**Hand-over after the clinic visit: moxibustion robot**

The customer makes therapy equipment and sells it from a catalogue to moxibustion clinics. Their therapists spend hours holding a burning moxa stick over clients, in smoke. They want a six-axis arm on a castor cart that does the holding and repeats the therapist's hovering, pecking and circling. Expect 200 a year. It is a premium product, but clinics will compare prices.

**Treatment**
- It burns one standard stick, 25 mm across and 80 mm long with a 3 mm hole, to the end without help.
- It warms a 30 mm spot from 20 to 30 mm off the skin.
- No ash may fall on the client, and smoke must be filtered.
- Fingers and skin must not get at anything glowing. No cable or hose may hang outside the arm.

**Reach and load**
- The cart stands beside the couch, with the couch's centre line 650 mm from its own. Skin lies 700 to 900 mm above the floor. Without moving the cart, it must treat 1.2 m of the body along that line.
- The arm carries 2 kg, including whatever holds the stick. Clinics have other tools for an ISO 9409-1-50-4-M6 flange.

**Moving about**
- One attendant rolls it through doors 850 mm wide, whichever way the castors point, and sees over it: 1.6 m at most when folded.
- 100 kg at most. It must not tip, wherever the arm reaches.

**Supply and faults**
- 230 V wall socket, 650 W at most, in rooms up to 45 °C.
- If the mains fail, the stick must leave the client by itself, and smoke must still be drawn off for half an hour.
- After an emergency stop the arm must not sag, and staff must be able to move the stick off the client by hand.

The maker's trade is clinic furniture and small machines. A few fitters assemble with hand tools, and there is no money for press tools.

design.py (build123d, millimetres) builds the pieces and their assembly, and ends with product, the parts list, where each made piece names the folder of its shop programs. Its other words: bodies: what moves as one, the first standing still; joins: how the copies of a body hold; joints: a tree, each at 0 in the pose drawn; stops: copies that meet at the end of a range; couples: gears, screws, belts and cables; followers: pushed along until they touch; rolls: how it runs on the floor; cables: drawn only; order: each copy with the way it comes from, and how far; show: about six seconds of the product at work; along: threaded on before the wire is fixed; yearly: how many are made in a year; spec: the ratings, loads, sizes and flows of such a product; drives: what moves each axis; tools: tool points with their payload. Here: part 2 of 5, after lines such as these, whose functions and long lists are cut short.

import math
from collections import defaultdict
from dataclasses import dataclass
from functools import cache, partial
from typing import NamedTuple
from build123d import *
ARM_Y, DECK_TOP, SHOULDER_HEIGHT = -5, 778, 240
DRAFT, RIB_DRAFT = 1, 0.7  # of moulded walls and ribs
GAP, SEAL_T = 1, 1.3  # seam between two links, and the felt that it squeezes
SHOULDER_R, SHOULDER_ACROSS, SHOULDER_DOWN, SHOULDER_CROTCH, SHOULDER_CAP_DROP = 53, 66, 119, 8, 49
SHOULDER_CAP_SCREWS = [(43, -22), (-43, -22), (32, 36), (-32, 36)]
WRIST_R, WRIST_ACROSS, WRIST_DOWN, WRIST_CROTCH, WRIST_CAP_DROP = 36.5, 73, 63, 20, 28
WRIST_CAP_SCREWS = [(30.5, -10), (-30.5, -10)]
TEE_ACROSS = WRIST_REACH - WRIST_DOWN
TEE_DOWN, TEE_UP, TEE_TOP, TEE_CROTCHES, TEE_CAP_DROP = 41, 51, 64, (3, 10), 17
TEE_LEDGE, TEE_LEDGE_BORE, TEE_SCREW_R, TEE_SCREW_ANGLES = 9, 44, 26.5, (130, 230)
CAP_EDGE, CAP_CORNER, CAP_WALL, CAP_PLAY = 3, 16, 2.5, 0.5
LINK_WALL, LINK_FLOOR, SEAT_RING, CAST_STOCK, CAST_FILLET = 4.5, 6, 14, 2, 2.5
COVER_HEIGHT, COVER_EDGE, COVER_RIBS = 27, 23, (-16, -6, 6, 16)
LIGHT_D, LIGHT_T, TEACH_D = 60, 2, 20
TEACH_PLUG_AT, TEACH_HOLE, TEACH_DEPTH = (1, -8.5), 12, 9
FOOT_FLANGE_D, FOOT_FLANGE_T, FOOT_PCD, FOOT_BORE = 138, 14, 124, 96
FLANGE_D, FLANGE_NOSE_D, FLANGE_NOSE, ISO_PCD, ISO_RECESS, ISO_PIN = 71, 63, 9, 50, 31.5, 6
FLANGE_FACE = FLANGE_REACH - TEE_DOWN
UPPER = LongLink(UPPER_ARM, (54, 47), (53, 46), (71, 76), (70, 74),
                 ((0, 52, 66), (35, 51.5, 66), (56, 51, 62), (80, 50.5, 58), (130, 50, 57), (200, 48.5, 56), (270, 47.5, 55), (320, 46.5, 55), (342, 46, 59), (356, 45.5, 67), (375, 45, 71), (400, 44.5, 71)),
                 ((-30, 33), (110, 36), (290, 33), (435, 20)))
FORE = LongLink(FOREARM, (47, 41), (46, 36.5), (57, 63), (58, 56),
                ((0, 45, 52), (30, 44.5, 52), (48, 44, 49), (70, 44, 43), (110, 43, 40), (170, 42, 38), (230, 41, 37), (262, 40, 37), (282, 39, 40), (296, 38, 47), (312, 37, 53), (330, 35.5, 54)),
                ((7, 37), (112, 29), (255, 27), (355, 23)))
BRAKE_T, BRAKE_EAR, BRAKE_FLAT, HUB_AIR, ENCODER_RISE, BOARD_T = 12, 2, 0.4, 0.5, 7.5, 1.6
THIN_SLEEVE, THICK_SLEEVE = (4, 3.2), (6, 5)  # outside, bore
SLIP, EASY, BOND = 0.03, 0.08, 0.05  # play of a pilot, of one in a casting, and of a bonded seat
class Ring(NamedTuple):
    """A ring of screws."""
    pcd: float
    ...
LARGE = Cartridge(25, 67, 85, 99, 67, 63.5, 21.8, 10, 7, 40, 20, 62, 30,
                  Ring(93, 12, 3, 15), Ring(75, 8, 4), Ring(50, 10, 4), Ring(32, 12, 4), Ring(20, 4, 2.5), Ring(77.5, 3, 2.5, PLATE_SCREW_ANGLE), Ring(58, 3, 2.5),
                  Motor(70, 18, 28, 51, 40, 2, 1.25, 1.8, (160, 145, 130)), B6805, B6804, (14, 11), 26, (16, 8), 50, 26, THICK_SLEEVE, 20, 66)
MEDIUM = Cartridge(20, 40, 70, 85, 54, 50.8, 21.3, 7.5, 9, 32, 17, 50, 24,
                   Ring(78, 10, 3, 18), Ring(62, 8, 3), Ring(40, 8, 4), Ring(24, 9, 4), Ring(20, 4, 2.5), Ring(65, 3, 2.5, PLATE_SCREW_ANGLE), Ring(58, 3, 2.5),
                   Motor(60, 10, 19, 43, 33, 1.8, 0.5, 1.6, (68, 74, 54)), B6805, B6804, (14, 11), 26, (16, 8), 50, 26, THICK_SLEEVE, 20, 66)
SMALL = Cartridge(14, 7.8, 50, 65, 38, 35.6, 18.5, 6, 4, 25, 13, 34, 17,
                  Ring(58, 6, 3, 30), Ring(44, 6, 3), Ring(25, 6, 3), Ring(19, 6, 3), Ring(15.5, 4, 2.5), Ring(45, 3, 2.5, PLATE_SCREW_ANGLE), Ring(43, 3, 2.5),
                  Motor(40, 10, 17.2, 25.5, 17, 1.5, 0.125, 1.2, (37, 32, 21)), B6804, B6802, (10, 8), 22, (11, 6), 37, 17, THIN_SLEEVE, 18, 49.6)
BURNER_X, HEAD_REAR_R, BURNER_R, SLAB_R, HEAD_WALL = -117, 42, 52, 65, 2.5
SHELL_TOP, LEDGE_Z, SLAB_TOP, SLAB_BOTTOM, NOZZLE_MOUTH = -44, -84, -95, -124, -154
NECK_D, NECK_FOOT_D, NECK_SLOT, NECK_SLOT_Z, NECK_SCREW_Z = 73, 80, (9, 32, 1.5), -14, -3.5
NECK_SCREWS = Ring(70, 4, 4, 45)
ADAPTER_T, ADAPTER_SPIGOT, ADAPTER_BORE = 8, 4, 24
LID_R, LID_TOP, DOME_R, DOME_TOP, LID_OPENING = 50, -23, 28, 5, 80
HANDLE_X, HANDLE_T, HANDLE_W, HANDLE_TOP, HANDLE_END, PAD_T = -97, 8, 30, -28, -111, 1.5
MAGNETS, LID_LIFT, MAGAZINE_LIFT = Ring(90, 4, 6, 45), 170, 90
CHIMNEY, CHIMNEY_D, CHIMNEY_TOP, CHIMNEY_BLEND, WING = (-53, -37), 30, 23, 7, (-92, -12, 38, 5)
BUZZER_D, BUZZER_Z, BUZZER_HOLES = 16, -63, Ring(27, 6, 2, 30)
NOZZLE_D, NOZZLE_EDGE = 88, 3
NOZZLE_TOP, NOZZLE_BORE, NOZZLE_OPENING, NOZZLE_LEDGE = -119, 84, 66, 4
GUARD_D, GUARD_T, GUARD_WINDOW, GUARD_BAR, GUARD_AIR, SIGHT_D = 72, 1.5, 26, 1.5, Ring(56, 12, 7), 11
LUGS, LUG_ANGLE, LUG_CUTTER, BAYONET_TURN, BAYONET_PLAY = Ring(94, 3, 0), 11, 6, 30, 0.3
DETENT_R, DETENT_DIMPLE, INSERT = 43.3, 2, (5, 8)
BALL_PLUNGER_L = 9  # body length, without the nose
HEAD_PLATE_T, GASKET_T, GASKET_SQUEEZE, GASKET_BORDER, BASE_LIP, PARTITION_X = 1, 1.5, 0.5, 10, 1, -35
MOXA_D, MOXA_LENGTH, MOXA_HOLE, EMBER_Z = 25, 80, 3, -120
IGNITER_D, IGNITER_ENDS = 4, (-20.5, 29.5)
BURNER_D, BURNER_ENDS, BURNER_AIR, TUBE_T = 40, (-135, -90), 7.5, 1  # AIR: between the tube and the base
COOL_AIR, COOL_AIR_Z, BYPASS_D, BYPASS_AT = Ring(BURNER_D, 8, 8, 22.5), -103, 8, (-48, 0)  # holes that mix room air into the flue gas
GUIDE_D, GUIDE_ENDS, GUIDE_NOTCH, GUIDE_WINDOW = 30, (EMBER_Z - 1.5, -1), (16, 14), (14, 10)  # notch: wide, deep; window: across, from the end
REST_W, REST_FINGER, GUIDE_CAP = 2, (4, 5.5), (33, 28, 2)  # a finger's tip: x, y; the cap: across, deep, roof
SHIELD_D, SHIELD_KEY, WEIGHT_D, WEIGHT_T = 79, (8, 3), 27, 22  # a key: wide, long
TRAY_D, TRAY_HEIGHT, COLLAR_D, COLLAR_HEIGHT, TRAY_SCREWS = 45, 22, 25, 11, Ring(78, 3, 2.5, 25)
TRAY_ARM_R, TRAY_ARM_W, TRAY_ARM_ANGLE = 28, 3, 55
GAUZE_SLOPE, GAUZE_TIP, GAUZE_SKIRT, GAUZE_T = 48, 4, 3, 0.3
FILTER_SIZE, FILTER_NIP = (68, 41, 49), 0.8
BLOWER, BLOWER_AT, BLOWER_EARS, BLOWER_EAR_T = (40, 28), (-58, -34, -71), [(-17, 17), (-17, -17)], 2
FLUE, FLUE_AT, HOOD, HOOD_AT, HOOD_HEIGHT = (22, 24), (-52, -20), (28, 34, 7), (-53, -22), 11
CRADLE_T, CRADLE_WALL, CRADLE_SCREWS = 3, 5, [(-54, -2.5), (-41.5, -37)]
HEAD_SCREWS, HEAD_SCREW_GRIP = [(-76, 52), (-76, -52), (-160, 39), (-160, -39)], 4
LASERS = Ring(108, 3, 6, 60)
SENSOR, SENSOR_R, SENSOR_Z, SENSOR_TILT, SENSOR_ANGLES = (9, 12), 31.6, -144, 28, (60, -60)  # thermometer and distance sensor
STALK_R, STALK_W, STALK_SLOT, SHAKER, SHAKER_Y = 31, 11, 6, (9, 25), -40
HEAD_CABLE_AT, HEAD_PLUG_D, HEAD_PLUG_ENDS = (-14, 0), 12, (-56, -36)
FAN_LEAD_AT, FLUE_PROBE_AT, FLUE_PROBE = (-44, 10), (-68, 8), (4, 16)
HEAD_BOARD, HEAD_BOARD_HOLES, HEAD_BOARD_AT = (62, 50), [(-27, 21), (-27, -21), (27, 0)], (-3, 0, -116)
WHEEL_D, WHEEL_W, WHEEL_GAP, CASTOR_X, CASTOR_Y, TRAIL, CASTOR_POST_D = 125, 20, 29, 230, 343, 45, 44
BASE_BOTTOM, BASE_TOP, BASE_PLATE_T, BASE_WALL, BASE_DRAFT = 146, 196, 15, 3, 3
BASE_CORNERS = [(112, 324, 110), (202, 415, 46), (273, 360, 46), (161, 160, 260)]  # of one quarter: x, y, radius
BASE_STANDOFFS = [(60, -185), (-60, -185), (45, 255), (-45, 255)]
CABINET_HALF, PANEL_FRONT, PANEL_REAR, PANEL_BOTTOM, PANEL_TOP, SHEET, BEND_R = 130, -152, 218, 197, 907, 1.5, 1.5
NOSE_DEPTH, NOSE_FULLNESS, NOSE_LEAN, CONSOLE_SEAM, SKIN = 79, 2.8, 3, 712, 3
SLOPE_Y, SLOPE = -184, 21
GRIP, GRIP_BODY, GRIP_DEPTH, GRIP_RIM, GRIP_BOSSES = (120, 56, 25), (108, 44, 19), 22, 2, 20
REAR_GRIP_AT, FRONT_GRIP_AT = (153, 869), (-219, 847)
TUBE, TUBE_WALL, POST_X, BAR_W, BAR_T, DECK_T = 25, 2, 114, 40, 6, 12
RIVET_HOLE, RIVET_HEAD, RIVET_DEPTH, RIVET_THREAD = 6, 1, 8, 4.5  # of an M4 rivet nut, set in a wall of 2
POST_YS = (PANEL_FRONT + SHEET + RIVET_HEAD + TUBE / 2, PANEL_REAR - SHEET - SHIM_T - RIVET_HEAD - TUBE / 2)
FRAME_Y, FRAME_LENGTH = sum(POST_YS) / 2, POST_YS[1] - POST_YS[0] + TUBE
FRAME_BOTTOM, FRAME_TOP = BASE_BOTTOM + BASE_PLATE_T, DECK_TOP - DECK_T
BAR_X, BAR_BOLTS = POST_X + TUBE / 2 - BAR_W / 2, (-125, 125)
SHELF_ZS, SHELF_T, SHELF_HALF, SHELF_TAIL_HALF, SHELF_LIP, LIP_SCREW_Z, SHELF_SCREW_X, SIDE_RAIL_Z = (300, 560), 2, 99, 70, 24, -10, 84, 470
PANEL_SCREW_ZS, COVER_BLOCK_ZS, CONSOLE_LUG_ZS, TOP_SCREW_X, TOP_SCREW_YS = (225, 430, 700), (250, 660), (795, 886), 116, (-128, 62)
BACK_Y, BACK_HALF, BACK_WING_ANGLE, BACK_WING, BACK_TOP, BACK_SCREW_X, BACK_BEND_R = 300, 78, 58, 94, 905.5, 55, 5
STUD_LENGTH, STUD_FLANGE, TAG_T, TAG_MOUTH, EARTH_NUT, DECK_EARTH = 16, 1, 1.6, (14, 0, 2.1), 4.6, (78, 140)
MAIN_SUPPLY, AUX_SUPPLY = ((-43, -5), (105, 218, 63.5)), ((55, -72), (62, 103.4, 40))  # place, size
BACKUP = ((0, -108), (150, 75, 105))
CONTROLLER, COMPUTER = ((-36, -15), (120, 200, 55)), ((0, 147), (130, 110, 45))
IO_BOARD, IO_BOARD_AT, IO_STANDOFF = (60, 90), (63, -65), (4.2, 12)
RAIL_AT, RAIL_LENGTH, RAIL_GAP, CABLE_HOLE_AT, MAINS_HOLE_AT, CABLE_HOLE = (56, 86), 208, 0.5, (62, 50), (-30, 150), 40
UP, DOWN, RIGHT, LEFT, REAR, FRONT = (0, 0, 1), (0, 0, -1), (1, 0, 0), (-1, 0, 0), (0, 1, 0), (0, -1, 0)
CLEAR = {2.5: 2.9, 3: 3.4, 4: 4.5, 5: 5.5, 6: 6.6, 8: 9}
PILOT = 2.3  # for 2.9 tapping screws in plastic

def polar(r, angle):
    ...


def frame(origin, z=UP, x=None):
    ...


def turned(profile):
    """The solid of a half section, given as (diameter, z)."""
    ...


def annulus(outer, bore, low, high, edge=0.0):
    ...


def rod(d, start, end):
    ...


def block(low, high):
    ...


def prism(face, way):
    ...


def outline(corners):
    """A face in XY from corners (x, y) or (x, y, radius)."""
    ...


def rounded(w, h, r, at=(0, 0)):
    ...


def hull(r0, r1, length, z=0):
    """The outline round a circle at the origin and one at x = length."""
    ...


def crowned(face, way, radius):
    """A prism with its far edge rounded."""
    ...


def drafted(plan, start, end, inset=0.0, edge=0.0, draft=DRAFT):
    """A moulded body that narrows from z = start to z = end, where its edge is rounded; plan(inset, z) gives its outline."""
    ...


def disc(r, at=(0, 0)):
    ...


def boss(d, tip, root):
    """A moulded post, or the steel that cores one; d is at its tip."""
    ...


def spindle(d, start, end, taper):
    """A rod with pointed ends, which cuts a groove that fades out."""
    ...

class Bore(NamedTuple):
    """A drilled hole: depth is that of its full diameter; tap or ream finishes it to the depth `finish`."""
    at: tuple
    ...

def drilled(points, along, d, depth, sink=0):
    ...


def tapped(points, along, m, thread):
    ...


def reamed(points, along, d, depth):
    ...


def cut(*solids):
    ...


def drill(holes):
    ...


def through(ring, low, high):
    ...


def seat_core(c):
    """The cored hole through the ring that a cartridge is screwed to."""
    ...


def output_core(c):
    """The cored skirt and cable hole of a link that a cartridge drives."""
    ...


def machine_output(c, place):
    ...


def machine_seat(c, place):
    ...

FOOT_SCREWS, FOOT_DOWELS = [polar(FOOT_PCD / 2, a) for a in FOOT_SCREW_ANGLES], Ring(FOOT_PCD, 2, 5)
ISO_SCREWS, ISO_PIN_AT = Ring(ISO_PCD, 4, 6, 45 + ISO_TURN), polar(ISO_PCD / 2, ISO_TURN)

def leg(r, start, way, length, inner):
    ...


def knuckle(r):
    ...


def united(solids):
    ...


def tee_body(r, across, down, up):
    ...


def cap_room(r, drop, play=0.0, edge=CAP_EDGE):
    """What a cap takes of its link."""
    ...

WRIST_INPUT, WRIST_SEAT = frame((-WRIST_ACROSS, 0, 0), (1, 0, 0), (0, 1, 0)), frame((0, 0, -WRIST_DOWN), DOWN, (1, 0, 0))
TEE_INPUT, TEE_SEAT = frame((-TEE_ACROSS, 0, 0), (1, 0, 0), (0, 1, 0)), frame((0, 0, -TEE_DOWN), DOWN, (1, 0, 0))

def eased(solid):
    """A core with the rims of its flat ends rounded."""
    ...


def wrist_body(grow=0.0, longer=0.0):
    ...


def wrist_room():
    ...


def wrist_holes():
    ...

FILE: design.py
@cache
def make_wrist_elbow():
    with BuildPart() as wrist:
        add(wrist_body())
        cut(wrist_room())
        cut(cap_room(WRIST_R, WRIST_CAP_DROP))
        machine_output(SMALL, WRIST_INPUT)
        machine_seat(SMALL, WRIST_SEAT)
        drill(wrist_holes())
    return wrist.part


def tee_outside(grow=0.0, longer=0.0):
    return tee_body(WRIST_R + grow, TEE_ACROSS - GAP + longer, TEE_DOWN + longer, TEE_UP + longer)


def tee_room():
    far = 2 * WRIST_R
    room = eased(rod(2 * (WRIST_R - LINK_WALL), (0, 0, SEAT_RING - TEE_DOWN), (0, 0, TEE_UP - TEE_LEDGE))) & block((SMALL.link_room - TEE_ACROSS, -far, -far), (far, far, far))
    return room.fuse(TEE_INPUT * output_core(SMALL), TEE_SEAT * seat_core(SMALL), rod(TEE_LEDGE_BORE, (0, 0, 0), (0, 0, TEE_UP + 1)))


def tee_holes():
    return tapped([(*polar(TEE_SCREW_R, a), TEE_UP) for a in TEE_SCREW_ANGLES], DOWN, 2.5, TEE_LEDGE + 1)


@cache
def make_wrist_tee():
    with BuildPart() as wrist:
        add(tee_outside())
        cut(tee_room())
        cut(cap_room(WRIST_R, TEE_CAP_DROP))
        machine_output(SMALL, TEE_INPUT)
        machine_seat(SMALL, TEE_SEAT)
        drill(tee_holes())
    return wrist.part


CAP_GRIP = 4  # plastic under a cover screw's head


def round_cap(r, drop, screws, m):
    """The outer corner of an elbow, as a shell with sunk screws."""
    outer, inner = (united([knuckle(radius), leg(radius, (0, 0, 0), DOWN, 2 * drop, (-1, 0, 0))]) for radius in (r, r - CAP_WALL))
    feet = [rod(2 * m + 2, (CAP_EDGE, y, z), (CAP_EDGE + 1, y, z)) & outer for y, z in screws]
    shell = outer.cut(inner.cut(*[rod(2 * m + 3.5, (0, y, z), (r, y, z)) for y, z in screws])) & cap_room(r, drop, CAP_PLAY)
    return shell.fuse(*feet).cut(*[frame((CAP_EDGE, y, z), (1, 0, 0)) * counterbore(m, CAP_GRIP, r) for y, z in screws])


def counterbore(m, grip, length, d=0):
    d = d or 2 * m + 0.2
    return turned([(0, -1), (CLEAR[m], -1), (CLEAR[m], grip), (d, grip), (d, length), (0, length)])


@cache
def make_shoulder_cap():
    r = SHOULDER_R + 3.8  # the flutes' centre line: they are 1.2 deep
    with BuildPart() as cap:
        add(round_cap(SHOULDER_R, SHOULDER_CAP_DROP, SHOULDER_CAP_SCREWS, 3))
        for y in (-8, 8):
            across = math.sqrt(r * r - y * y)
            path = Edge.make_spline([(across + 1.6, y, -44), (across, y, -22), (across, y, 0), *[(x, y, z) for x, z in (polar(across, 20), polar(across, 40), polar(across + 1.6, 62))]])
            cut(Solid.sweep(Face(Wire.make_circle(5, Plane(path @ 0, z_dir=path % 0))), Wire([path])))
    return cap.part


@cache
def make_wrist_cap():
    with BuildPart() as cap:
        add(round_cap(WRIST_R, WRIST_CAP_DROP, WRIST_CAP_SCREWS, 2.5))
    return cap.part


@cache
def make_tee_cap():
    low, screws = TEE_UP + CAP_PLAY, [polar(TEE_SCREW_R, a) for a in TEE_SCREW_ANGLES]
    with BuildPart() as cap:
        add(crowned(Face(Wire.make_circle(WRIST_R, Plane.XY.offset(-TEE_CAP_DROP))), (0, 0, TEE_CAP_DROP + TEE_TOP), 4))
        cut(rod(2 * (WRIST_R - CAP_WALL), (0, 0, -TEE_DOWN), (0, 0, TEE_TOP - LIGHT_T - CAP_WALL)))
        cut(block((-2 * WRIST_R, -2 * WRIST_R, -TEE_DOWN), (2 * WRIST_R, 2 * WRIST_R, low)).cut(cap_room(WRIST_R, TEE_CAP_DROP, CAP_PLAY)))
        add([rod(8.5, (x, y, TEE_UP), (x, y, TEE_TOP - LIGHT_T)) for x, y in screws])
        cut(rod(LIGHT_D + 0.4, (0, 0, TEE_TOP - LIGHT_T), (0, 0, TEE_TOP + 1)), rod(TEACH_HOLE, (0, 0, TEE_UP), (0, 0, TEE_TOP)))
        cut(*[Pos(x, y, TEE_UP) * counterbore(2.5, CAP_GRIP, 20) for x, y in screws])
        cut(*[spindle(10, (*polar(WRIST_R + 3.8, a), -16), (*polar(WRIST_R + 3.8, a), 62), 18) for a in (-48, -16, 16, 48)])  # flutes
    return cap.part


# ---------------------------------------------------------------- Upper arm and forearm
def beam_section(x, half, low, high):
    """A D: flat toward the cover, full and round toward the barrels."""
    turns = [math.pi * k / 12 for k in (0, 0.6, 1.5, 3, 4.5, 6, 7.5, 9, 10.5, 11.4, 12)]
    points = [(x, half * math.copysign(abs(math.cos(t)) ** 0.8, math.cos(t)), low + (high - low) * round(math.sin(t), 9) ** 0.8) for t in turns]
    return Wire([Edge.make_spline(points, [UP, DOWN], parameters=[float(k) for k in range(len(points))]), Edge.make_line(points[-1], points[0])])


def beam(link, wall=0.0, floor=0.0):
    return Solid.make_loft([beam_section(x, half - wall, floor, high - wall) for x, half, high in link.beam])


def link_input(link):
    return frame((0, 0, link.heights[0]), DOWN, (1, 0, 0))


def link_seat(link):
    return frame((link.length, 0, link.heights[1]), UP, (1, 0, 0))


def barrel(link, end, low, high, wall=0.0):
    d = lambda z: 2 * (link.radii[end] - wall + (link.seams[end] - link.radii[end]) * z / link.heights[end])
    return Pos(end * link.length, 0) * turned([(0, low), (d(low), low), (d(high), high), (0, high)])


def link_body(link, longer=0.0):
    return beam(link).fuse(barrel(link, 0, 0, link.heights[0] - GAP + longer), barrel(link, 1, 0, link.heights[1] + longer))


def link_room(link, driven_by, carries):
    """A closed beam between two barrels; the cover hides a window into each."""
    tops = (link.heights[0] - driven_by.link_room, link.heights[1] - SEAT_RING)
    room = beam(link, LINK_WALL, LINK_FLOOR)
    room = room.fillet(CAST_FILLET, room.edges().sort_by(SortBy.LENGTH)[-2:]).cut(*[barrel(link, end, tops[end], 100, -0.5) for end in (0, 1)])
    room = room.fuse(*[eased(barrel(link, end, LINK_FLOOR, tops[end], LINK_WALL)) for end in (0, 1)])
    windows = [rod(d, (x, 0, -1), (x, 0, LINK_FLOOR + 1)) for d, x in zip(link.windows, (0, link.length))]
    cable_way = prism(Pos(link.length - link.windows[1] / 2 - 18, 0, -1) * hull(10, 16, 26), (0, 0, LINK_FLOOR + 2))
    return room.fuse(*windows, cable_way, link_input(link) * output_core(driven_by), link_seat(link) * seat_core(carries))


def cover_screws(link):
    return [(x, side * y, 0) for x, y in link.screws for side in (1, -1)]


def link_holes(link):
    return tapped(cover_screws(link), UP, 3, LINK_FLOOR + 1)


def long_link(link, driven_by, carries):
    with BuildPart() as casting:
        add(link_body(link))
        cut(link_room(link, driven_by, carries))
        machine_output(driven_by, link_input(link))
        machine_seat(carries, link_seat(link))
        drill(link_holes(link))
    return casting.part


@cache
def make_upper_arm():
    return long_link(UPPER, LARGE, MEDIUM)


@cache
def make_forearm():
    return long_link(FORE, MEDIUM, SMALL)


def cover_body(link, wall=0.0):
    plan = lambda inset, z: hull(link.radii[0] - inset, link.radii[1] - inset, link.length, z)
    return drafted(plan, 0, wall - COVER_HEIGHT, wall, COVER_EDGE - wall)


def long_cover(link):
    r0, r1 = link.radii
    with BuildPart() as cover:
        add(cover_body(link))
        cut(cover_body(link, CAP_WALL).cut(*[boss(10.5, p, (*p[:2], -COVER_HEIGHT)) for p in cover_screws(link)]))
        cut(*[boss(7, (x, y, -CAP_GRIP), (x, y, -COVER_HEIGHT - 1)) for x, y, _ in cover_screws(link)])
        with BuildSketch(), Locations(*cover_screws(link)):
            SlotOverall(CLEAR[3] + 1.4, CLEAR[3])  # for the shrinkage over its length
        extrude(amount=-CAP_GRIP, mode=Mode.SUBTRACT)
        for y in COVER_RIBS:  # flutes
            z = -COVER_HEIGHT - 5.9
            cut(spindle(14, (2 * abs(y) - 30, y, z), (link.length + 30 - 2 * abs(y), y * r1 / r0, z), 60))
    return cover.part


@cache
def make_upper_arm_cover():
    return long_cover(UPPER)


@cache
def make_forearm_cover():
    return long_cover(FORE)


# ---------------------------------------------------------------- Moxa head
def adapter_profile():
    """In the tool flange's coordinates."""
    outer, spigot, face, end = FLANGE_NOSE_D - 2 * SLIP, ISO_RECESS - SLIP, FLANGE_FACE, FLANGE_FACE + ADAPTER_T
    return [(ADAPTER_BORE + 1, face - ADAPTER_SPIGOT), (spigot - 1, face - ADAPTER_SPIGOT), (spigot, face - ADAPTER_SPIGOT + 0.5), (spigot, face), (outer, face), (outer, end - 0.6), (outer - 1.2, end),
            (ADAPTER_BORE + 1, end), (ADAPTER_BORE, end - 0.5), (ADAPTER_BORE, face - ADAPTER_SPIGOT + 0.5)]


def flute_places(radius, z):
    """z points outward."""
    return [frame((*polar(radius, a), z), (*polar(1, a), 0), UP) for a in (315, 45, 135, 225)]


def neck_screw_places(radius, z):
    """At the top of each flute but the one behind the chimney, where no driver reaches"""
    return flute_places(radius, z)[:3]


def adapter_holes():
    head = frame((0, 0, FLANGE_FACE), DOWN, LEFT)
    return (drilled(ISO_SCREWS.points(FLANGE_FACE), UP, CLEAR[6], ADAPTER_T + 0.5) + reamed([(*ISO_PIN_AT, FLANGE_FACE)], UP, ISO_PIN + 0.1, ADAPTER_T + 0.5)
            + [hole.moved(head * place) for place in neck_screw_places(FLANGE_NOSE_D / 2, NECK_SCREW_Z) for hole in tapped([(0, 0, 0)], DOWN, 3, 8)])


@cache
def make_head_adapter():
    """Stays on the ISO 9409-1-50-4-M6 flange; the head comes off it whole by three screws in the neck"""
    with BuildPart() as adapter:
        add(turned(adapter_profile()))
        drill(adapter_holes())
    return adapter.part


def neck_profile():
    socket = FLANGE_NOSE_D + 0.02
    return [(socket + 0.6, SHELL_TOP), (NECK_FOOT_D, SHELL_TOP), (NECK_FOOT_D, SHELL_TOP + 3), (NECK_D + 1, NECK_SLOT_Z), (NECK_D, 0), (NECK_D, FLANGE_NOSE - 0.3), (NECK_D - 0.6, FLANGE_NOSE),
            (socket + 1, FLANGE_NOSE), (socket, FLANGE_NOSE - 0.5), (socket, SHELL_TOP + 0.3)]


def neck_holes():
    return tapped(NECK_SCREWS.points(SHELL_TOP), UP, NECK_SCREWS.m, 8)


def neck_screw_holes():
    floor = NECK_D / 2 - NECK_SLOT[2]
    return [hole.moved(place) for place in neck_screw_places(floor, NECK_SCREW_Z) for hole in drilled([(0, 0, 0)], DOWN, CLEAR[3], floor - FLANGE_NOSE_D / 2 + 0.5, sink=6.72)]


def neck_slots():
    """Four upright flutes: the place of each one's floor, z outward and x along the neck."""
    return flute_places(NECK_D / 2 - NECK_SLOT[2], NECK_SLOT_Z)


@cache
def make_neck():
    with BuildPart() as neck:
        add(turned(neck_profile()))
        cut(*[place * prism(rounded(NECK_SLOT[1], NECK_SLOT[0], 3), (0, 0, 10)) for place in neck_slots()])
        drill(neck_holes() + neck_screw_holes())
    return neck.part


def head_plan(burner_r, z, inset=0.0):
    return hull(HEAD_REAR_R - inset, burner_r - inset, BURNER_X, z)


def round_burner(ring, z):
    return [(BURNER_X + x, y, z) for x, y, _ in ring.points()]


HEAD_ROOF = SHELL_TOP - 4
BUZZER_PLACE = frame((0, -HEAD_REAR_R + 0.5, BUZZER_Z), FRONT, RIGHT)


def head_body(wall=0.0, roof=0.0):
    """A tall shell, and a low ledge that widens it round the burner."""
    tall = drafted(lambda inset, z: head_plan(BURNER_R, z, inset), SLAB_TOP, SHELL_TOP - roof, wall)
    ledge = drafted(lambda inset, z: hull(HEAD_REAR_R - 1 - inset, SLAB_R - inset, BURNER_X, z), SLAB_TOP, LEDGE_Z - wall, wall, 6 - wall)
    return tall.fuse(ledge)


def buzzer_openings(depth):
    return [BUZZER_PLACE * rod(d, (x, y, -depth), (x, y, 60)) for d, x, y in [(BUZZER_D + 0.2, 0, 0), *[(BUZZER_HOLES.m, x, y) for x, y, _ in BUZZER_HOLES.points()]]]


def shield_keys(grown=0.0):
    """They turn the magazine's notches over the igniter"""
    return rounded(SHIELD_D + 2 * (SHIELD_KEY[1] + grown), SHIELD_KEY[0] + 2 * grown, 1 + grown)


@cache
def make_head_shell():
    """The smoke chamber round the burner, parted by a wall from the cable's way under the neck."""
    partition = drafted(lambda inset, z: Pos(PARTITION_X, 0, z) * rounded(2.6 - 2 * inset, 130, 0.1), SHELL_TOP, SLAB_TOP, draft=RIB_DRAFT)
    with BuildPart() as shell:
        add(head_body())
        cut(head_body(HEAD_WALL, SHELL_TOP - HEAD_ROOF).cut(partition, *[boss(6.5, (x, y, SLAB_TOP), (x, y, LEDGE_Z)) for x, y in HEAD_SCREWS]))
        cut(*[boss(d, (*p, HEAD_ROOF), (*p, SHELL_TOP)) for d, p in ((LID_OPENING, (BURNER_X, 0)), (HEAD_PLUG_D + 0.1, HEAD_CABLE_AT))])
        cut(drafted(lambda inset, z: Pos(0, 0, z) * rounded(FLUE[0] - 2 * inset, FLUE[1] - 2 * inset, 3, FLUE_AT), SHELL_TOP, HEAD_ROOF))
        cut(drafted(lambda inset, z: Pos(BURNER_X, 0, z) * shield_keys((LID_OPENING - SHIELD_D) / 2 - inset), SHELL_TOP, HEAD_ROOF))
        cut(*[rod(6.1, p, (*p[:2], SHELL_TOP - 3)) for p in round_burner(MAGNETS, SHELL_TOP)])
        cut(*through(NECK_SCREWS, HEAD_ROOF, SHELL_TOP), *[rod(2.6, (x, y, HEAD_ROOF - 1), (x, y, 0)) for x, y in CRADLE_SCREWS])
        cut(*[rod(PILOT, (x, y, SLAB_TOP), (x, y, SLAB_TOP + 8.5)) for x, y in HEAD_SCREWS])
        cut(*buzzer_openings(6))
    return shell.part


HEAD_PLATE_TOP = SLAB_TOP - GASKET_T + GASKET_SQUEEZE
HEAD_PLATE_Z = HEAD_PLATE_TOP - HEAD_PLATE_T
HEAD_FLOOR = SLAB_BOTTOM + HEAD_WALL
BAYONET_ROOF = NOZZLE_TOP + BAYONET_PLAY
BAYONET_TOP = BAYONET_ROOF + HEAD_WALL
HEAD_BOARD_SCREWS = [(HEAD_BOARD_AT[0] + x, HEAD_BOARD_AT[1] + y) for x, y in HEAD_BOARD_HOLES]
# They hang beside the ash tray's floor, and look under it through the guard at the skin that is warmed
SENSOR_PLACES = [Pos(BURNER_X, 0) * Rot(0, 0, a) * Location((SENSOR_R, 0, SENSOR_Z), (0, SENSOR_TILT, 0)) for a in SENSOR_ANGLES]
SHAKER_PLACE = frame((BURNER_X - SHAKER[1] / 2, SHAKER_Y, BAYONET_TOP + SHAKER[0] / 2 + 0.5), RIGHT, REAR)


def sector(r, start, end, low, high):
    return Rot(0, 0, start) * Solid.make_cylinder(r, high - low, Plane.XY.offset(low), end - start)


def bayonet_socket():
    """The nozzle's lugs pass the floor through three gaps, and turn on to the ends of their grooves."""
    r, gap = LUGS.pcd / 2 + BAYONET_PLAY, -BAYONET_TURN - LUG_ANGLE
    ways = [Rot(0, 0, 120 * k) * s for k in range(LUGS.count) for s in (sector(r, gap, gap + 2 * LUG_ANGLE, SLAB_BOTTOM - 1, BAYONET_ROOF), sector(r, gap, LUG_ANGLE - 1, HEAD_FLOOR, BAYONET_ROOF))]
    return [rod(NOZZLE_D + 2 * BAYONET_PLAY, (0, 0, SLAB_BOTTOM - 1), (0, 0, BAYONET_ROOF)), *ways]


def sensor_stalk(angle, place):
    """Hangs inside the nozzle. Gives the stalk, and the sensor's seat with the channel for its lead, which opens away from the heat."""
    radial, (d, length) = Pos(BURNER_X, 0) * Rot(0, 0, angle), SENSOR
    post = radial * block((STALK_R, -STALK_W / 2, SENSOR_Z + length / 2), (NOZZLE_BORE / 2, STALK_W / 2, BAYONET_TOP))
    channel = radial * block((STALK_R + 4, -STALK_SLOT / 2, SENSOR_Z + length / 2), (NOZZLE_BORE / 2 + 0.5, STALK_SLOT / 2, BAYONET_TOP))
    stalk = post.fuse(place * rod(d + 3.5, (0, 0, 0), (0, 0, length + 2))) & radial * rod(NOZZLE_BORE - 2 * BAYONET_PLAY, (0, 0, NOZZLE_MOUTH), (0, 0, 0))
    return stalk, [place * rod(d + 0.2, (0, 0, -1), (0, 0, length)), channel]


@cache
def make_head_base():
    """Holds the burner's plate in a rebate, and the nozzle in a bayonet socket, which carries the shaker."""
    burner, (shaker_d, shaker_length) = Pos(BURNER_X, 0), SHAKER
    with BuildPart() as base:
        add(crowned(head_plan(SLAB_R, SLAB_TOP), (0, 0, SLAB_BOTTOM - SLAB_TOP), 2))
        cut(prism(head_plan(SLAB_R, SLAB_TOP, HEAD_WALL), (0, 0, HEAD_FLOOR - SLAB_TOP)), prism(head_plan(SLAB_R, SLAB_TOP, BASE_LIP), (0, 0, HEAD_PLATE_Z - SLAB_TOP)))
        add([rod(9.5, (x, y, HEAD_FLOOR - 1), (x, y, HEAD_PLATE_Z)) for x, y in HEAD_SCREWS])
        add([rod(6, (x, y, HEAD_FLOOR - 1), (x, y, HEAD_BOARD_AT[2])) for x, y in HEAD_BOARD_SCREWS])
        add([rod(10, p, (*p[:2], SLAB_BOTTOM + 12)) for p in round_burner(LASERS, SLAB_BOTTOM + 1)])
        add([burner * rod(LUGS.pcd + 6, (0, 0, HEAD_FLOOR - 1), (0, 0, BAYONET_TOP)), burner * rod(9, (DETENT_R, 0, BAYONET_ROOF), (DETENT_R, 0, BAYONET_ROOF + BALL_PLUNGER_L))])
        add(SHAKER_PLACE * prism(Pos(0, 0, 2) * rounded(shaker_d + 4, shaker_d + 4, 2), (0, 0, shaker_length - 4)))
        cut(SHAKER_PLACE * rod(shaker_d + 0.2, (0, 0, 0), (0, 0, shaker_length)), *[burner * way for way in bayonet_socket()])
        cut(burner * rod(BURNER_D + 2 * BURNER_AIR, (0, 0, NOZZLE_MOUTH), (0, 0, BAYONET_TOP + 3)), burner * prism(Pos(0, 0, NOZZLE_TOP) * rounded(7, 20, 3, (0, IGNITER_ENDS[1] - 2.5)), (0, 0, 5)))
        for stalk, seat in map(sensor_stalk, SENSOR_ANGLES, SENSOR_PLACES):
            add(stalk)
            cut(*seat)
        cut(*[frame((x, y, HEAD_PLATE_Z), DOWN) * counterbore(3, HEAD_SCREW_GRIP, 40) for x, y in HEAD_SCREWS])
        cut(*[rod(1.8, (x, y, HEAD_FLOOR - 0.5), (x, y, HEAD_BOARD_AT[2])) for x, y in HEAD_BOARD_SCREWS])
        d = LASERS.m
        cut(*[Pos(*p) * turned([(0, -2), (d - 2, -2), (d - 2, 0), (d + 0.2, 0), (d + 0.2, 16), (0, 16)]) for p in round_burner(LASERS, SLAB_BOTTOM + 1)])
        cut(*[rod(2.4, (*polar(HEAD_REAR_R - 4, a), z), (*polar(HEAD_REAR_R + 1, a), z)) for a in range(-24, 25, 6) for z in range(-117, -100, 4)])  # vent
        cut(burner * rod(INSERT[0], (DETENT_R, 0, BAYONET_ROOF), (DETENT_R, 0, BAYONET_ROOF + BALL_PLUNGER_L)))
    return base.part


def head_plate_plan(inset=0.0):
    return head_plan(SLAB_R, 0, BASE_LIP + BAYONET_PLAY + inset)

@cache
def make_head_plate():
    """Floor of the smoke chamber. Its bypass lets room air in before the blower's inlet, the more as the filter loads."""
    with BuildPart() as plate:
        with BuildSketch():
            add(head_plate_plan())
            for d, points in ((BURNER_D + 0.2, [(BURNER_X, 0)]), (CLEAR[3], HEAD_SCREWS), (18, [HEAD_CABLE_AT]), (THIN_SLEEVE[0] + 2 * BOND, [FAN_LEAD_AT]), (FLUE_PROBE[0] + 2 * BOND, [FLUE_PROBE_AT]),
                              (BYPASS_D, [BYPASS_AT])):
                with Locations(*points):
                    Circle(d / 2, mode=Mode.SUBTRACT)
        extrude(amount=HEAD_PLATE_T)
    return plate.part


@cache
def make_head_gasket():
    """Seals the plate to the shell's rim and partition, so that smoke reaches the blower through the filter only."""
    before = lambda x: Pos(x - 100, 0) * rounded(200, 200, 1)
    with BuildPart() as gasket:
        with BuildSketch():
            add(head_plate_plan() & before(PARTITION_X + 5))
            add(head_plate_plan(GASKET_BORDER) & before(PARTITION_X - 5), mode=Mode.SUBTRACT)
            with Locations(*HEAD_SCREWS):
                Circle(CLEAR[3] / 2, mode=Mode.SUBTRACT)
        extrude(amount=GASKET_T)
    return gasket.part


IGNITER_Z = EMBER_Z - IGNITER_D / 2


def burner_holes():
    return ([Bore((0, k * BURNER_D / 2, IGNITER_Z), (0, -k, 0), IGNITER_D + 0.1, TUBE_T + 1) for k in (1, -1)]
            + [Bore((x, y, z), tuple(Vector(-x, -y).normalized()), COOL_AIR.m, TUBE_T + 1) for x, y, z in COOL_AIR.points(COOL_AIR_Z)])


def round_tube(d, wall, low, high, holes=()):
    with BuildPart() as tube:
        add(annulus(d, d - 2 * wall, low, high))
        if holes:
            drill(holes)
    return tube.part


@cache
def make_burner_tube():
    """The flue round the ember: it carries the igniter, takes in room air above it, and its top centres the filter."""
    return round_tube(BURNER_D, TUBE_T, *BURNER_ENDS, burner_holes())


TRAY_Z = NOZZLE_MOUTH + NOZZLE_LEDGE


def nozzle_profile():
    seat, floor = GUARD_D + 4 * BOND, NOZZLE_MOUTH + GUARD_T
    return [(NOZZLE_OPENING, floor), (seat, floor), (seat, NOZZLE_MOUTH + 0.3), (seat + 0.6, NOZZLE_MOUTH), (NOZZLE_D, NOZZLE_MOUTH), (NOZZLE_D, HEAD_FLOOR), (LUGS.pcd, HEAD_FLOOR),
            (LUGS.pcd, NOZZLE_TOP - 0.4), (LUGS.pcd - 0.8, NOZZLE_TOP), (NOZZLE_BORE + 0.4, NOZZLE_TOP), (NOZZLE_BORE, NOZZLE_TOP - 0.2), (NOZZLE_BORE, TRAY_Z), (NOZZLE_OPENING, TRAY_Z)]


def nozzle_holes():
    return tapped(TRAY_SCREWS.points(TRAY_Z), DOWN, TRAY_SCREWS.m, NOZZLE_LEDGE + 1) + drilled(LUGS._replace(pcd=2 * DETENT_R).points(NOZZLE_TOP), DOWN, DETENT_DIMPLE, 0.15)


@cache
def make_nozzle():
    """A guard ring that touches nothing hot. It turns out of its bayonet by hand, and brings the ash tray with it."""
    with BuildPart() as nozzle:
        add(turned(nozzle_profile()))
        fillet(nozzle.edges().group_by(Axis.Z)[0].sort_by(SortBy.RADIUS)[-1], NOZZLE_EDGE)
        with BuildSketch(Plane.XY.offset(HEAD_FLOOR)), PolarLocations(0, LUGS.count):
            SlotArc(Edge.make_circle(LUGS.pcd / 2, start_angle=LUG_ANGLE, end_angle=120 - LUG_ANGLE), LUG_CUTTER)
        extrude(amount=NOZZLE_TOP - HEAD_FLOOR, mode=Mode.SUBTRACT)
        drill(nozzle_holes())
    return nozzle.part


@cache
def make_skin_guard():
    """Shuts the nozzle's mouth to skin and fingers, and passes its heat to the nozzle. It has a sight hole for each way that the nozzle goes in."""
    sight_r = SENSOR_R - (SENSOR_Z - NOZZLE_MOUTH - GUARD_T / 2) * math.tan(math.radians(SENSOR_TILT))
    sights = Ring(2 * sight_r, LUGS.count, SIGHT_D, SENSOR_ANGLES[0])
    with BuildPart() as guard:
        with BuildSketch():
            Circle(GUARD_D / 2)
            Circle(GUARD_WINDOW / 2, mode=Mode.SUBTRACT)
            with GridLocations(GUARD_WINDOW / 3, 0, 2, 1):
                Rectangle(GUARD_BAR, GUARD_WINDOW)
            with Locations(*sights.points()):
                Circle(sights.m / 2, mode=Mode.SUBTRACT)
            with Locations(*[p for p in GUARD_AIR.points() if all(math.dist(p, q) > sights.m for q in sights.points())]):
                Circle(GUARD_AIR.m / 2, mode=Mode.SUBTRACT)
        extrude(amount=GUARD_T)
    return guard.part


@cache
def make_tray_floor():
    """Three long arms keep its heat from the nozzle, and let it swing as the shaker runs up."""
    r, w = TRAY_SCREWS.pcd / 2, TRAY_ARM_W
    with BuildPart() as floor:
        with BuildSketch():
            Circle(TRAY_D / 2)
            with PolarLocations(0, TRAY_SCREWS.count, TRAY_SCREWS.start):
                add(Rot(0, 0, -TRAY_ARM_ANGLE) * Pos(TRAY_D / 2 - w, 0) * hull(w / 2, w / 2, TRAY_ARM_R - TRAY_D / 2 + w))
                SlotArc(Edge.make_circle(TRAY_ARM_R, start_angle=-TRAY_ARM_ANGLE, end_angle=0), w)
                add(Pos(TRAY_ARM_R, 0) * hull(w / 2, TRAY_SCREWS.m + 0.2, r - TRAY_ARM_R))
            Circle(COLLAR_D / 2 - TUBE_T, mode=Mode.SUBTRACT)
            with Locations(*TRAY_SCREWS.points()):
                Circle(CLEAR[TRAY_SCREWS.m] / 2, mode=Mode.SUBTRACT)
        extrude(amount=HEAD_PLATE_T)
    return floor.part


@cache
def make_tray_wall():
    """Laps the burner tube, so that nothing falls past the tray."""
    return round_tube(TRAY_D, TUBE_T, 0, TRAY_HEIGHT)


@cache
def make_tray_collar():
    """Inner wall of the gutter, which holds 10.6 cm3 below the gauze: the ash of a whole stick. Its bright bore mirrors the ember to the skin."""
    return round_tube(COLLAR_D, TUBE_T, 0, COLLAR_HEIGHT)


@cache
def make_ash_gauze():
    """The cone is steeper than ash can lie, so the ember stays in sight of the skin. z = 0 is the collar's top; the weave is left off"""
    slope = math.radians(GAUZE_SLOPE)

    def skin(t):
        """From the skirt's edge up to the tip, so far outside the inner face."""
        r, tip, centre = COLLAR_D / 2 + t, GAUZE_TIP + t, COLLAR_D / 2 * math.tan(slope) - GAUZE_TIP / math.cos(slope)
        arc = [(tip * math.sin(a), centre + tip * math.cos(a)) for a in (slope, slope / 2, 0)]
        return [(r, -GAUZE_SKIRT), (r, t * math.tan(math.pi / 4 - slope / 2)), *arc]

    with BuildPart() as gauze:
        with BuildSketch(Plane.XZ):
            with BuildLine():
                inner, outer = skin(0), skin(GAUZE_T)
                for points in (inner, outer):
                    Polyline(*points[:3])
                    ThreePointArc(*points[2:])
                Line(inner[0], outer[0])
                Line(inner[-1], outer[-1])
            make_face()
        revolve(axis=Axis.Z)
    return gauze.part


# The magazine stands on the filter, under the lid. A loose weight of 1 N keeps the stick on the igniter rod as it burns, up to 60 degrees of tilt.
# Lifted out by its cap, it holds stick or stub on its four fingers, shut in down to the ember.
SHIELD_Z = HEAD_PLATE_TOP + FILTER_SIZE[2] - FILTER_NIP
LID_COLLAR_Z = SHIELD_Z + HEAD_PLATE_T + GASKET_T
WEIGHT_Z = EMBER_Z + MOXA_LENGTH


def flat_ring(outside, bore, thick, keys=None):
    with BuildPart() as ring:
        with BuildSketch():
            Circle(outside / 2)
            if keys:
                add(keys)
            Circle(bore / 2, mode=Mode.SUBTRACT)
        extrude(amount=thick)
    return ring.part


def guide_holes():
    d, up = GUIDE_WINDOW
    return [Bore((k * GUIDE_D / 2, 0, GUIDE_ENDS[0] + up), (-k, 0, 0), d, TUBE_T + 2.5) for k in (1, -1)]


@cache
def make_guide_tube():
    """Its notches straddle the igniter; they and the windows give the ember its air, and the fire can't climb above them."""
    (wide, deep), end = GUIDE_NOTCH, GUIDE_ENDS[0]
    with BuildPart() as tube:
        add(round_tube(GUIDE_D, TUBE_T, *GUIDE_ENDS, guide_holes()))
        cut(block((-wide / 2, -GUIDE_D, end), (wide / 2, GUIDE_D, end + deep)))
    return tube.part


@cache
def make_stick_rest():
    """One on each side of the igniter, lower than its top."""
    r, (x, y) = GUIDE_D / 2, REST_FINGER
    with BuildPart() as rest:
        with BuildSketch():
            Circle(r)
            Circle(r - REST_W, mode=Mode.SUBTRACT)
            add(rounded(r, GUIDE_D, 1, (GUIDE_NOTCH[0] / 2 + r / 2, 0)), mode=Mode.INTERSECT)
            with Locations((x + REST_W / 2, y), (x + REST_W / 2, -y)):
                add(hull(REST_W / 2, REST_W / 2, math.sqrt((r - 0.6 * REST_W) ** 2 - y ** 2) - x - REST_W / 2))
        extrude(amount=HEAD_PLATE_T)
    return rest.part


@cache
def make_heat_shield():
    """Roof of the flue; it covers the filter's whole top face."""
    return flat_ring(SHIELD_D, GUIDE_D + 0.2, HEAD_PLATE_T, shield_keys())


@cache
def make_lid_seal():
    """Grips the guide tube and keeps the shield's heat from the lid; its edge seals in the shell's opening."""
    return flat_ring(SHIELD_D + 2, GUIDE_D - 0.6, GASKET_T, shield_keys(1))


def weight_profile():
    return [(0, 0), (WEIGHT_D - 1, 0), (WEIGHT_D, 0.5), (WEIGHT_D, WEIGHT_T - 0.5), (WEIGHT_D - 1, WEIGHT_T), (0, WEIGHT_T)]


@cache
def make_stick_weight():
    with BuildPart() as weight:
        add(turned(weight_profile()))
    return weight.part


@cache
def make_moxa_stick():
    return round_tube(MOXA_D, (MOXA_D - MOXA_HOLE) / 2, 0, MOXA_LENGTH)


BLOWER_PLACE = frame(BLOWER_AT, REAR, RIGHT)  # its outlet, toward -y here, lies under the roof


@cache
def make_blower_cradle():
    """Its flange leads the blower's outlet to the roof's flue."""
    (x, y, z), (size, thick), low = BLOWER_AT, BLOWER, HEAD_ROOF - CRADLE_T
    with BuildPart() as cradle:
        add(prism(Pos(0, 0, low) * rounded(FLUE[0] + 6, FLUE[1] + 17, 2, (FLUE_AT[0], FLUE_AT[1] + 0.75)), (0, 0, CRADLE_T)))
        add(block((x - size / 2, y - CRADLE_WALL, z - size / 2), (x + 4, y, HEAD_ROOF)))
        cut(prism(Pos(0, 0, low) * rounded(*FLUE, 3, FLUE_AT), (0, 0, CRADLE_T)), *[rod(2.6, (*p, low), (*p, HEAD_ROOF)) for p in CRADLE_SCREWS])
        cut(*[BLOWER_PLACE * rod(1.8, (*p, 0), (*p, -CRADLE_WALL)) for p in BLOWER_EARS])
    return cradle.part


def lid_body(wall=0.0):
    return drafted(disc(LID_R), SHELL_TOP, LID_TOP - wall, wall, 3 - wall).fuse(drafted(disc(DOME_R), SHELL_TOP, DOME_TOP - wall, wall, 11 - wall))


@cache
def make_lid():
    """Holds the magazine down, and lifts off by its handle for a new stick or filter."""
    low, high, collar = LID_COLLAR_Z, LID_TOP - 1, LID_OPENING - 1.2
    plan = lambda length, width: lambda inset, z: Pos(MAGNETS.pcd / 2 - 1, 0, z) * rounded(length - 2 * inset, width - 2 * inset, 1.2)
    web, hollow = drafted(plan(12, 9), high, SHELL_TOP, draft=RIB_DRAFT), drafted(plan(7, 4.6), SHELL_TOP, LID_TOP - HEAD_WALL, draft=RIB_DRAFT)
    turns = [Rot(0, 0, MAGNETS.start + 90 * k) for k in range(MAGNETS.count)]
    with BuildPart() as lid:
        add(lid_body())
        cut(lid_body(HEAD_WALL))
        add(boss(collar, (0, 0, low), (0, 0, high)) - boss(collar - 4, (0, 0, high), (0, 0, low)))
        add([turn * web & lid_body(1) for turn in turns])
        cut(*[turn * hollow for turn in turns])
        cut(*[rod(6.1, p, (*p[:2], SHELL_TOP + 3)) for p in MAGNETS.points(SHELL_TOP)])
    return lid.part


@cache
def make_lid_handle():
    arm = [(-LID_R + 5, SHELL_TOP + 0.5), (-LID_R + 5, HANDLE_TOP), (HANDLE_X, HANDLE_TOP, 12), (HANDLE_X, HANDLE_END, 3), (HANDLE_X + HANDLE_T, HANDLE_END, 3), (HANDLE_X + HANDLE_T, SHELL_TOP + 0.5, 4)]
    with BuildPart() as handle:
        add(prism(Plane.XZ.offset(-HANDLE_W / 2) * outline(arm), (0, -HANDLE_W, 0)))
        cut(drafted(disc(LID_R + 0.1), SHELL_TOP, LID_TOP))
        cut(block((HANDLE_X + 14, 3 - HANDLE_W / 2, SHELL_TOP), (-LID_R - 4, HANDLE_W / 2 - 3, HANDLE_TOP - 3)))
        cut(block((-LID_R - 5, -3, SHELL_TOP), (0, 3, SHELL_TOP + 3.5)))  # room for the stub of the lid's gate
    return handle.part


@cache
def make_handle_pad():
    with BuildPart() as pad:
        with BuildSketch():
            RectangleRounded(HANDLE_W - 2, SHELL_TOP - HANDLE_END - 8, 3)
        extrude(amount=PAD_T)
    return pad.part


@cache
def make_smoke_duct():
    """Hood over the flue, chimney, and the apron that hangs down the head's flank."""
    start, end, height, thick = WING
    flank = math.degrees(math.asin((BURNER_R - HEAD_REAR_R) / -BURNER_X))
    apron = Plane((0, 0, 0), (*polar(1, flank), 0), (*polar(1, flank - 90), 0)).offset(HEAD_REAR_R + 0.3)
    r, blend, floor, roof = CHIMNEY_D / 2 - 0.1, CHIMNEY_BLEND, SHELL_TOP + 1.5, SHELL_TOP + HOOD_HEIGHT - 2
    flare = outline([(0, -3), (r + blend + 1, -3), (r + blend + 1, -0.1), (r, -0.1, blend), (r, blend + 1), (0, blend + 1)])
    with BuildPart() as duct:
        add(crowned(apron * outline([(start, SHELL_TOP, 2), (start, SHELL_TOP - height, 9), (end, SHELL_TOP - height, 3), (end, SHELL_TOP, 2)]), apron.z_dir * thick, 1.5))
        add(Pos(*CHIMNEY) * turned([(0, SHELL_TOP), (CHIMNEY_D, SHELL_TOP), (CHIMNEY_D, CHIMNEY_TOP - 12), (CHIMNEY_D - 1.6, CHIMNEY_TOP - 11.5), (CHIMNEY_D - 2, CHIMNEY_TOP - 1), (CHIMNEY_D - 4, CHIMNEY_TOP), (0, CHIMNEY_TOP)]))
        add(crowned(Pos(0, 0, SHELL_TOP) * rounded(*HOOD, HOOD_AT), (0, 0, HOOD_HEIGHT), 2))
        add(Pos(*CHIMNEY, SHELL_TOP) * Solid.revolve(Plane.XZ * flare, 360, Axis.Z) & prism(apron * rounded(300, 300, 1), apron.z_dir * (thick - 0.2)))
        cut(prism(Pos(0, 0, SHELL_TOP) * rounded(*FLUE, 3, FLUE_AT), (0, 0, roof - SHELL_TOP)))
        cut(Pos(*CHIMNEY) * turned([(0, floor), (CHIMNEY_D - 4, floor), (CHIMNEY_D - 4, roof + 6), (CHIMNEY_D - 8, roof + 12), (CHIMNEY_D - 8, CHIMNEY_TOP + 1), (0, CHIMNEY_TOP + 1)]))
        add([rod(6, (*p, SHELL_TOP), (*p, roof)) for p in CRADLE_SCREWS])
        cut(*[rod(1.8, (x, y, SHELL_TOP), (x, y, SHELL_TOP + 7)) for x, y in CRADLE_SCREWS])
    return duct.part


def plain_board(size, holes, d):
    with BuildPart() as board:
        with BuildSketch():
            RectangleRounded(*size, 3)
            with Locations(*holes):
                Circle(d / 2, mode=Mode.SUBTRACT)
        extrude(amount=BOARD_T)
    return board.part


@cache
def make_head_board():
    return plain_board(HEAD_BOARD, HEAD_BOARD_HOLES, 2.4)


# ---------------------------------------------------------------- Base and frame
def base_outline(inset, z):
    """Four legs with hollow flanks between them."""
    quarter = [Vector(x, y) for x, y, _ in BASE_CORNERS]
    ring = [(p.X * i, p.Y * j, r) for i, j, way in ((1, 1, -1), (-1, 1, 1), (-1, -1, -1), (1, -1, 1)) for p, (_, _, r) in list(zip(quarter, BASE_CORNERS))[::way]]
    corners = []
    for before, corner, after in zip(ring[-1:] + ring, ring, ring[1:] + ring[:1]):
        p = Vector(corner[:2])
        u, v = (p - Vector(before[:2])).normalized(), (Vector(after[:2]) - p).normalized()
        inward = Vector(-u.Y - v.Y, u.X + v.X) / (1 + u.dot(v))
        corners.append((*tuple(p + inward * inset)[:2], corner[2] - math.copysign(inset, u.cross(v).Z)))
    return Pos(0, 0, z) * outline(corners)


def base_form(wall, low=BASE_BOTTOM):
    """The base's skin, or with a wall its inside; it leans in toward the top."""
    lean, top = math.tan(math.radians(BASE_DRAFT)), BASE_TOP - wall
    skin = Solid.make_loft([base_outline(wall + (z - BASE_BOTTOM) * lean, z).outer_wire() for z in (low, top)], ruled=True)
    return skin.fillet(BASE_WALL + 3 - wall, skin.faces().sort_by(Axis.Z)[-1].edges())


FRAME_OPENING = (2 * POST_X + TUBE + 2, FRAME_LENGTH + 2, 4)


def base_cover_holes():
    return drilled([(*p, BASE_TOP) for p in BASE_STANDOFFS], DOWN, 7, BASE_WALL + 1)


@cache
def make_base_cover():
    with BuildPart() as cover:
        add(base_form(0))
        cut(base_form(BASE_WALL, BASE_BOTTOM - 1))
        cut(prism(Pos(0, 0, BASE_TOP + 1) * rounded(*FRAME_OPENING, (0, FRAME_Y)), (0, 0, -10)))
        drill(base_cover_holes())
    return cover.part


CASTORS = [(CASTOR_X * i, CASTOR_Y * j) for j in (-1, 1) for i in (1, -1)]
FRAME_BOLTS = [(BAR_X * i, FRAME_Y + y) for i in (1, -1) for y in BAR_BOLTS]


def base_plate_holes():
    return ([hole for points, m in ((CASTORS, 12), (FRAME_BOLTS, 8), (BASE_STANDOFFS, 5)) for hole in tapped([(*p, BASE_PLATE_T) for p in points], DOWN, m, BASE_PLATE_T + 4)]
            + drilled([(*p, BASE_PLATE_T) for p in unit_screws(BACKUP)], DOWN, CLEAR[4], BASE_PLATE_T + 1))


@cache
def make_base_plate():
    """Solid steel, so that it is its own ballast"""
    with BuildPart() as plate:
        add(prism(base_outline(BASE_WALL + 2, 0), (0, 0, BASE_PLATE_T)))
        with BuildSketch(), Locations((0, FRAME_Y)), GridLocations(26, 0, 5, 1):
            SlotOverall(200, 11, rotation=90)  # air inlets, too narrow for a finger
        extrude(amount=BASE_PLATE_T, mode=Mode.SUBTRACT)
        drill(base_plate_holes())
    return plate.part


POST_LENGTH = FRAME_TOP - FRAME_BOTTOM - 2 * BAR_T
CROSS_RAIL, SIDE_RAIL = 2 * POST_X - TUBE, POST_YS[1] - POST_YS[0] - TUBE


def square_tube(length, holes):
    """Along z from 0"""
    with BuildPart() as tube:
        with BuildSketch():
            RectangleRounded(TUBE, TUBE, 3)
            RectangleRounded(TUBE - 2 * TUBE_WALL, TUBE - 2 * TUBE_WALL, 3 - TUBE_WALL, mode=Mode.SUBTRACT)
        extrude(amount=length)
        drill(holes)
    return tube.part


def rivet_holes(heights):
    return drilled([(0, -TUBE / 2, z) for z in heights], (0, 1, 0), RIVET_HOLE, TUBE_WALL + 1)


def post_holes():
    return rivet_holes([z - FRAME_BOTTOM - BAR_T for z in PANEL_SCREW_ZS])


def cross_rail_holes():
    return rivet_holes([CROSS_RAIL / 2 + k * SHELF_SCREW_X for k in (1, -1)])


def side_rail_holes():
    return drilled([(0, -TUBE / 2, SIDE_RAIL / 2)], (0, 1, 0), 4, TUBE_WALL + 1)  # vent for welding


@cache
def make_post():
    return square_tube(POST_LENGTH, post_holes())


@cache
def make_cross_rail():
    return square_tube(CROSS_RAIL, cross_rail_holes())


@cache
def make_side_rail():
    return square_tube(SIDE_RAIL, side_rail_holes())


@cache
def make_frame_bar():
    """Joins two posts, and is bolted to the base plate or the deck"""
    with BuildPart() as bar:
        with BuildSketch():
            RectangleRounded(BAR_W, FRAME_LENGTH, 3)
            with Locations(*[(0, y) for y in BAR_BOLTS]):
                Circle(10 / 2, mode=Mode.SUBTRACT)
        extrude(amount=BAR_T)
    return bar.part


def deck_holes():
    arm = lambda points: [(x, ARM_Y + y, DECK_T) for x, y, *_ in points]
    dowels = arm(FOOT_DOWELS.points())
    return (tapped([(*p, DECK_T) for p in FRAME_BOLTS], DOWN, 8, DECK_T + 3) + tapped(arm(FOOT_SCREWS), DOWN, 6, DECK_T + 2) + drilled([(*DECK_EARTH, DECK_T)], DOWN, CLEAR[4], DECK_T + 1)
            + reamed(dowels[:1], DOWN, FOOT_DOWELS.m, DECK_T + 1) + drilled(dowels[1:], DOWN, FOOT_DOWELS.m + 0.25, DECK_T + 1))  # the second dowel only clocks


@cache
def make_deck():
    """Carries the arm"""
    with BuildPart() as deck:
        with BuildSketch():
            with Locations((0, FRAME_Y)):
                RectangleRounded(2 * POST_X + TUBE, FRAME_LENGTH, 4)
            with Locations((0, ARM_Y)):
                Circle(FOOT_BORE / 2, mode=Mode.SUBTRACT)
            with Locations((0, 140)):
                RectangleRounded(130, 90, 15, mode=Mode.SUBTRACT)
            with Locations((0, -110)):
                RectangleRounded(130, 36, 15, mode=Mode.SUBTRACT)
        extrude(amount=DECK_T)
        fillet(deck.edges().filter_by(GeomType.CIRCLE).filter_by(lambda e: abs(e.radius - FOOT_BORE / 2) < 0.01).group_by(Axis.Z)[0], 2)  # the arm's cables pass it
        drill(deck_holes())
    return deck.part


# ---------------------------------------------------------------- Sheet metal
def folded(points, t, r, plane, length):
    """A strip with rounded bends, whose outside runs through the points, turning left."""
    inner = []
    for k, p in enumerate(points):
        ways = [(Vector(b) - Vector(a)).normalized() for a, b in ((points[max(k - 1, 0)], p), (p, points[min(k + 1, len(points) - 1)])) if a != b]
        u, v = ways[0], ways[-1]
        inner.append(tuple(Vector(p) + Vector(-u.Y - v.Y, u.X + v.X) * (t / (1 + u.dot(v))))[:2])
    bent = lambda line, radius: [line[0], *[(*p, radius) for p in line[1:-1]], line[-1]]
    return prism(plane * outline(bent(points, r + t) + bent(inner, r)[::-1]), plane.z_dir * length)


def unit_screws(unit):
    """Makers differ in these holes: here they lie near the corners"""
    (x, y), (w, length, _) = unit
    return [(x + i * (w / 2 - 12), y + j * (length / 2 - 15)) for i in (1, -1) for j in (1, -1)]


SHELF_SCREWS = [(SHELF_SCREW_X * i, y) for i in (1, -1) for y in POST_YS]
SHELF_TAIL_Y, SHELF_END = PANEL_REAR + 4, BACK_Y - SHEET - RIVET_HEAD
RAIL_SCREWS = [(RAIL_AT[0], RAIL_AT[1] + k * (RAIL_LENGTH / 2 - 7)) for k in (1, -1)]
IO_HOLES = [(i * (IO_BOARD[0] / 2 - 4), j * (IO_BOARD[1] / 2 - 4)) for i in (1, -1) for j in (1, -1)]
IO_BOARD_Z = SHELF_ZS[1] + IO_STANDOFF[1]
IO_SCREWS = [(IO_BOARD_AT[0] + x, IO_BOARD_AT[1] + y) for x, y in IO_HOLES]


def shelf(units, cable_hole, holes, d):
    """Lies on two cross rails; its tail is bent down to take the rear panel"""
    front = POST_YS[0] - TUBE / 2
    with BuildPart() as tray:
        add(folded([(SHELF_END, SHELF_T - SHELF_LIP), (SHELF_END, SHELF_T), (SHELF_TAIL_Y, SHELF_T)], SHELF_T, SHELF_T, Plane.YZ.offset(-SHELF_TAIL_HALF), 2 * SHELF_TAIL_HALF))
        with BuildSketch():
            with Locations((0, (front + SHELF_TAIL_Y) / 2)):
                RectangleRounded(2 * SHELF_HALF, SHELF_TAIL_Y - front, 4)
            with Locations(*[p for unit in units for p in unit_screws(unit)]):
                Circle(CLEAR[4] / 2, mode=Mode.SUBTRACT)
            with Locations(*SHELF_SCREWS[::2]):
                Circle(5.5 / 2, mode=Mode.SUBTRACT)
            with Locations(*SHELF_SCREWS[1::2]):
                SlotOverall(8.5, 5.5, rotation=90, mode=Mode.SUBTRACT)  # for the welded frame's tolerance
            with Locations(cable_hole):
                Circle(CABLE_HOLE / 2, mode=Mode.SUBTRACT)
            with Locations(*holes):
                Circle(d / 2, mode=Mode.SUBTRACT)
        extrude(amount=SHELF_T)
        drill(drilled([(BACK_SCREW_X * i, SHELF_END, LIP_SCREW_Z) for i in (1, -1)], FRONT, RIVET_HOLE, SHELF_T + 1))
    return tray.part


@cache
def make_supply_shelf():
    return shelf((MAIN_SUPPLY, AUX_SUPPLY), MAINS_HOLE_AT, RAIL_SCREWS, CLEAR[4])


@cache
def make_control_shelf():
    return shelf((CONTROLLER, COMPUTER), CABLE_HOLE_AT, IO_SCREWS, IO_STANDOFF[0])


def grip_place(side, front):
    """z points out of the cabinet; on the console it leans with the wall."""
    if not front:
        return frame((side * CABINET_HALF, *REAR_GRIP_AT), (side, 0, 0), (0, 1, 0))
    wall = frame((side * CABINET_HALF, PANEL_FRONT, 0), (side * math.cos(math.radians(DRAFT)), -math.sin(math.radians(DRAFT)), 0), (side * math.sin(math.radians(DRAFT)), math.cos(math.radians(DRAFT)), 0))
    return wall * Location((FRONT_GRIP_AT[0] - PANEL_FRONT, side * FRONT_GRIP_AT[1], SHEET - SKIN), (0, 0, side * SLOPE))


def grip_window(side, front):
    return grip_place(side, front) * prism(Pos(0, 0, 1) * rounded(GRIP_BODY[0] + 0.8, GRIP_BODY[1] + 0.8, GRIP_BODY[2] + 0.4), (0, 0, -6))
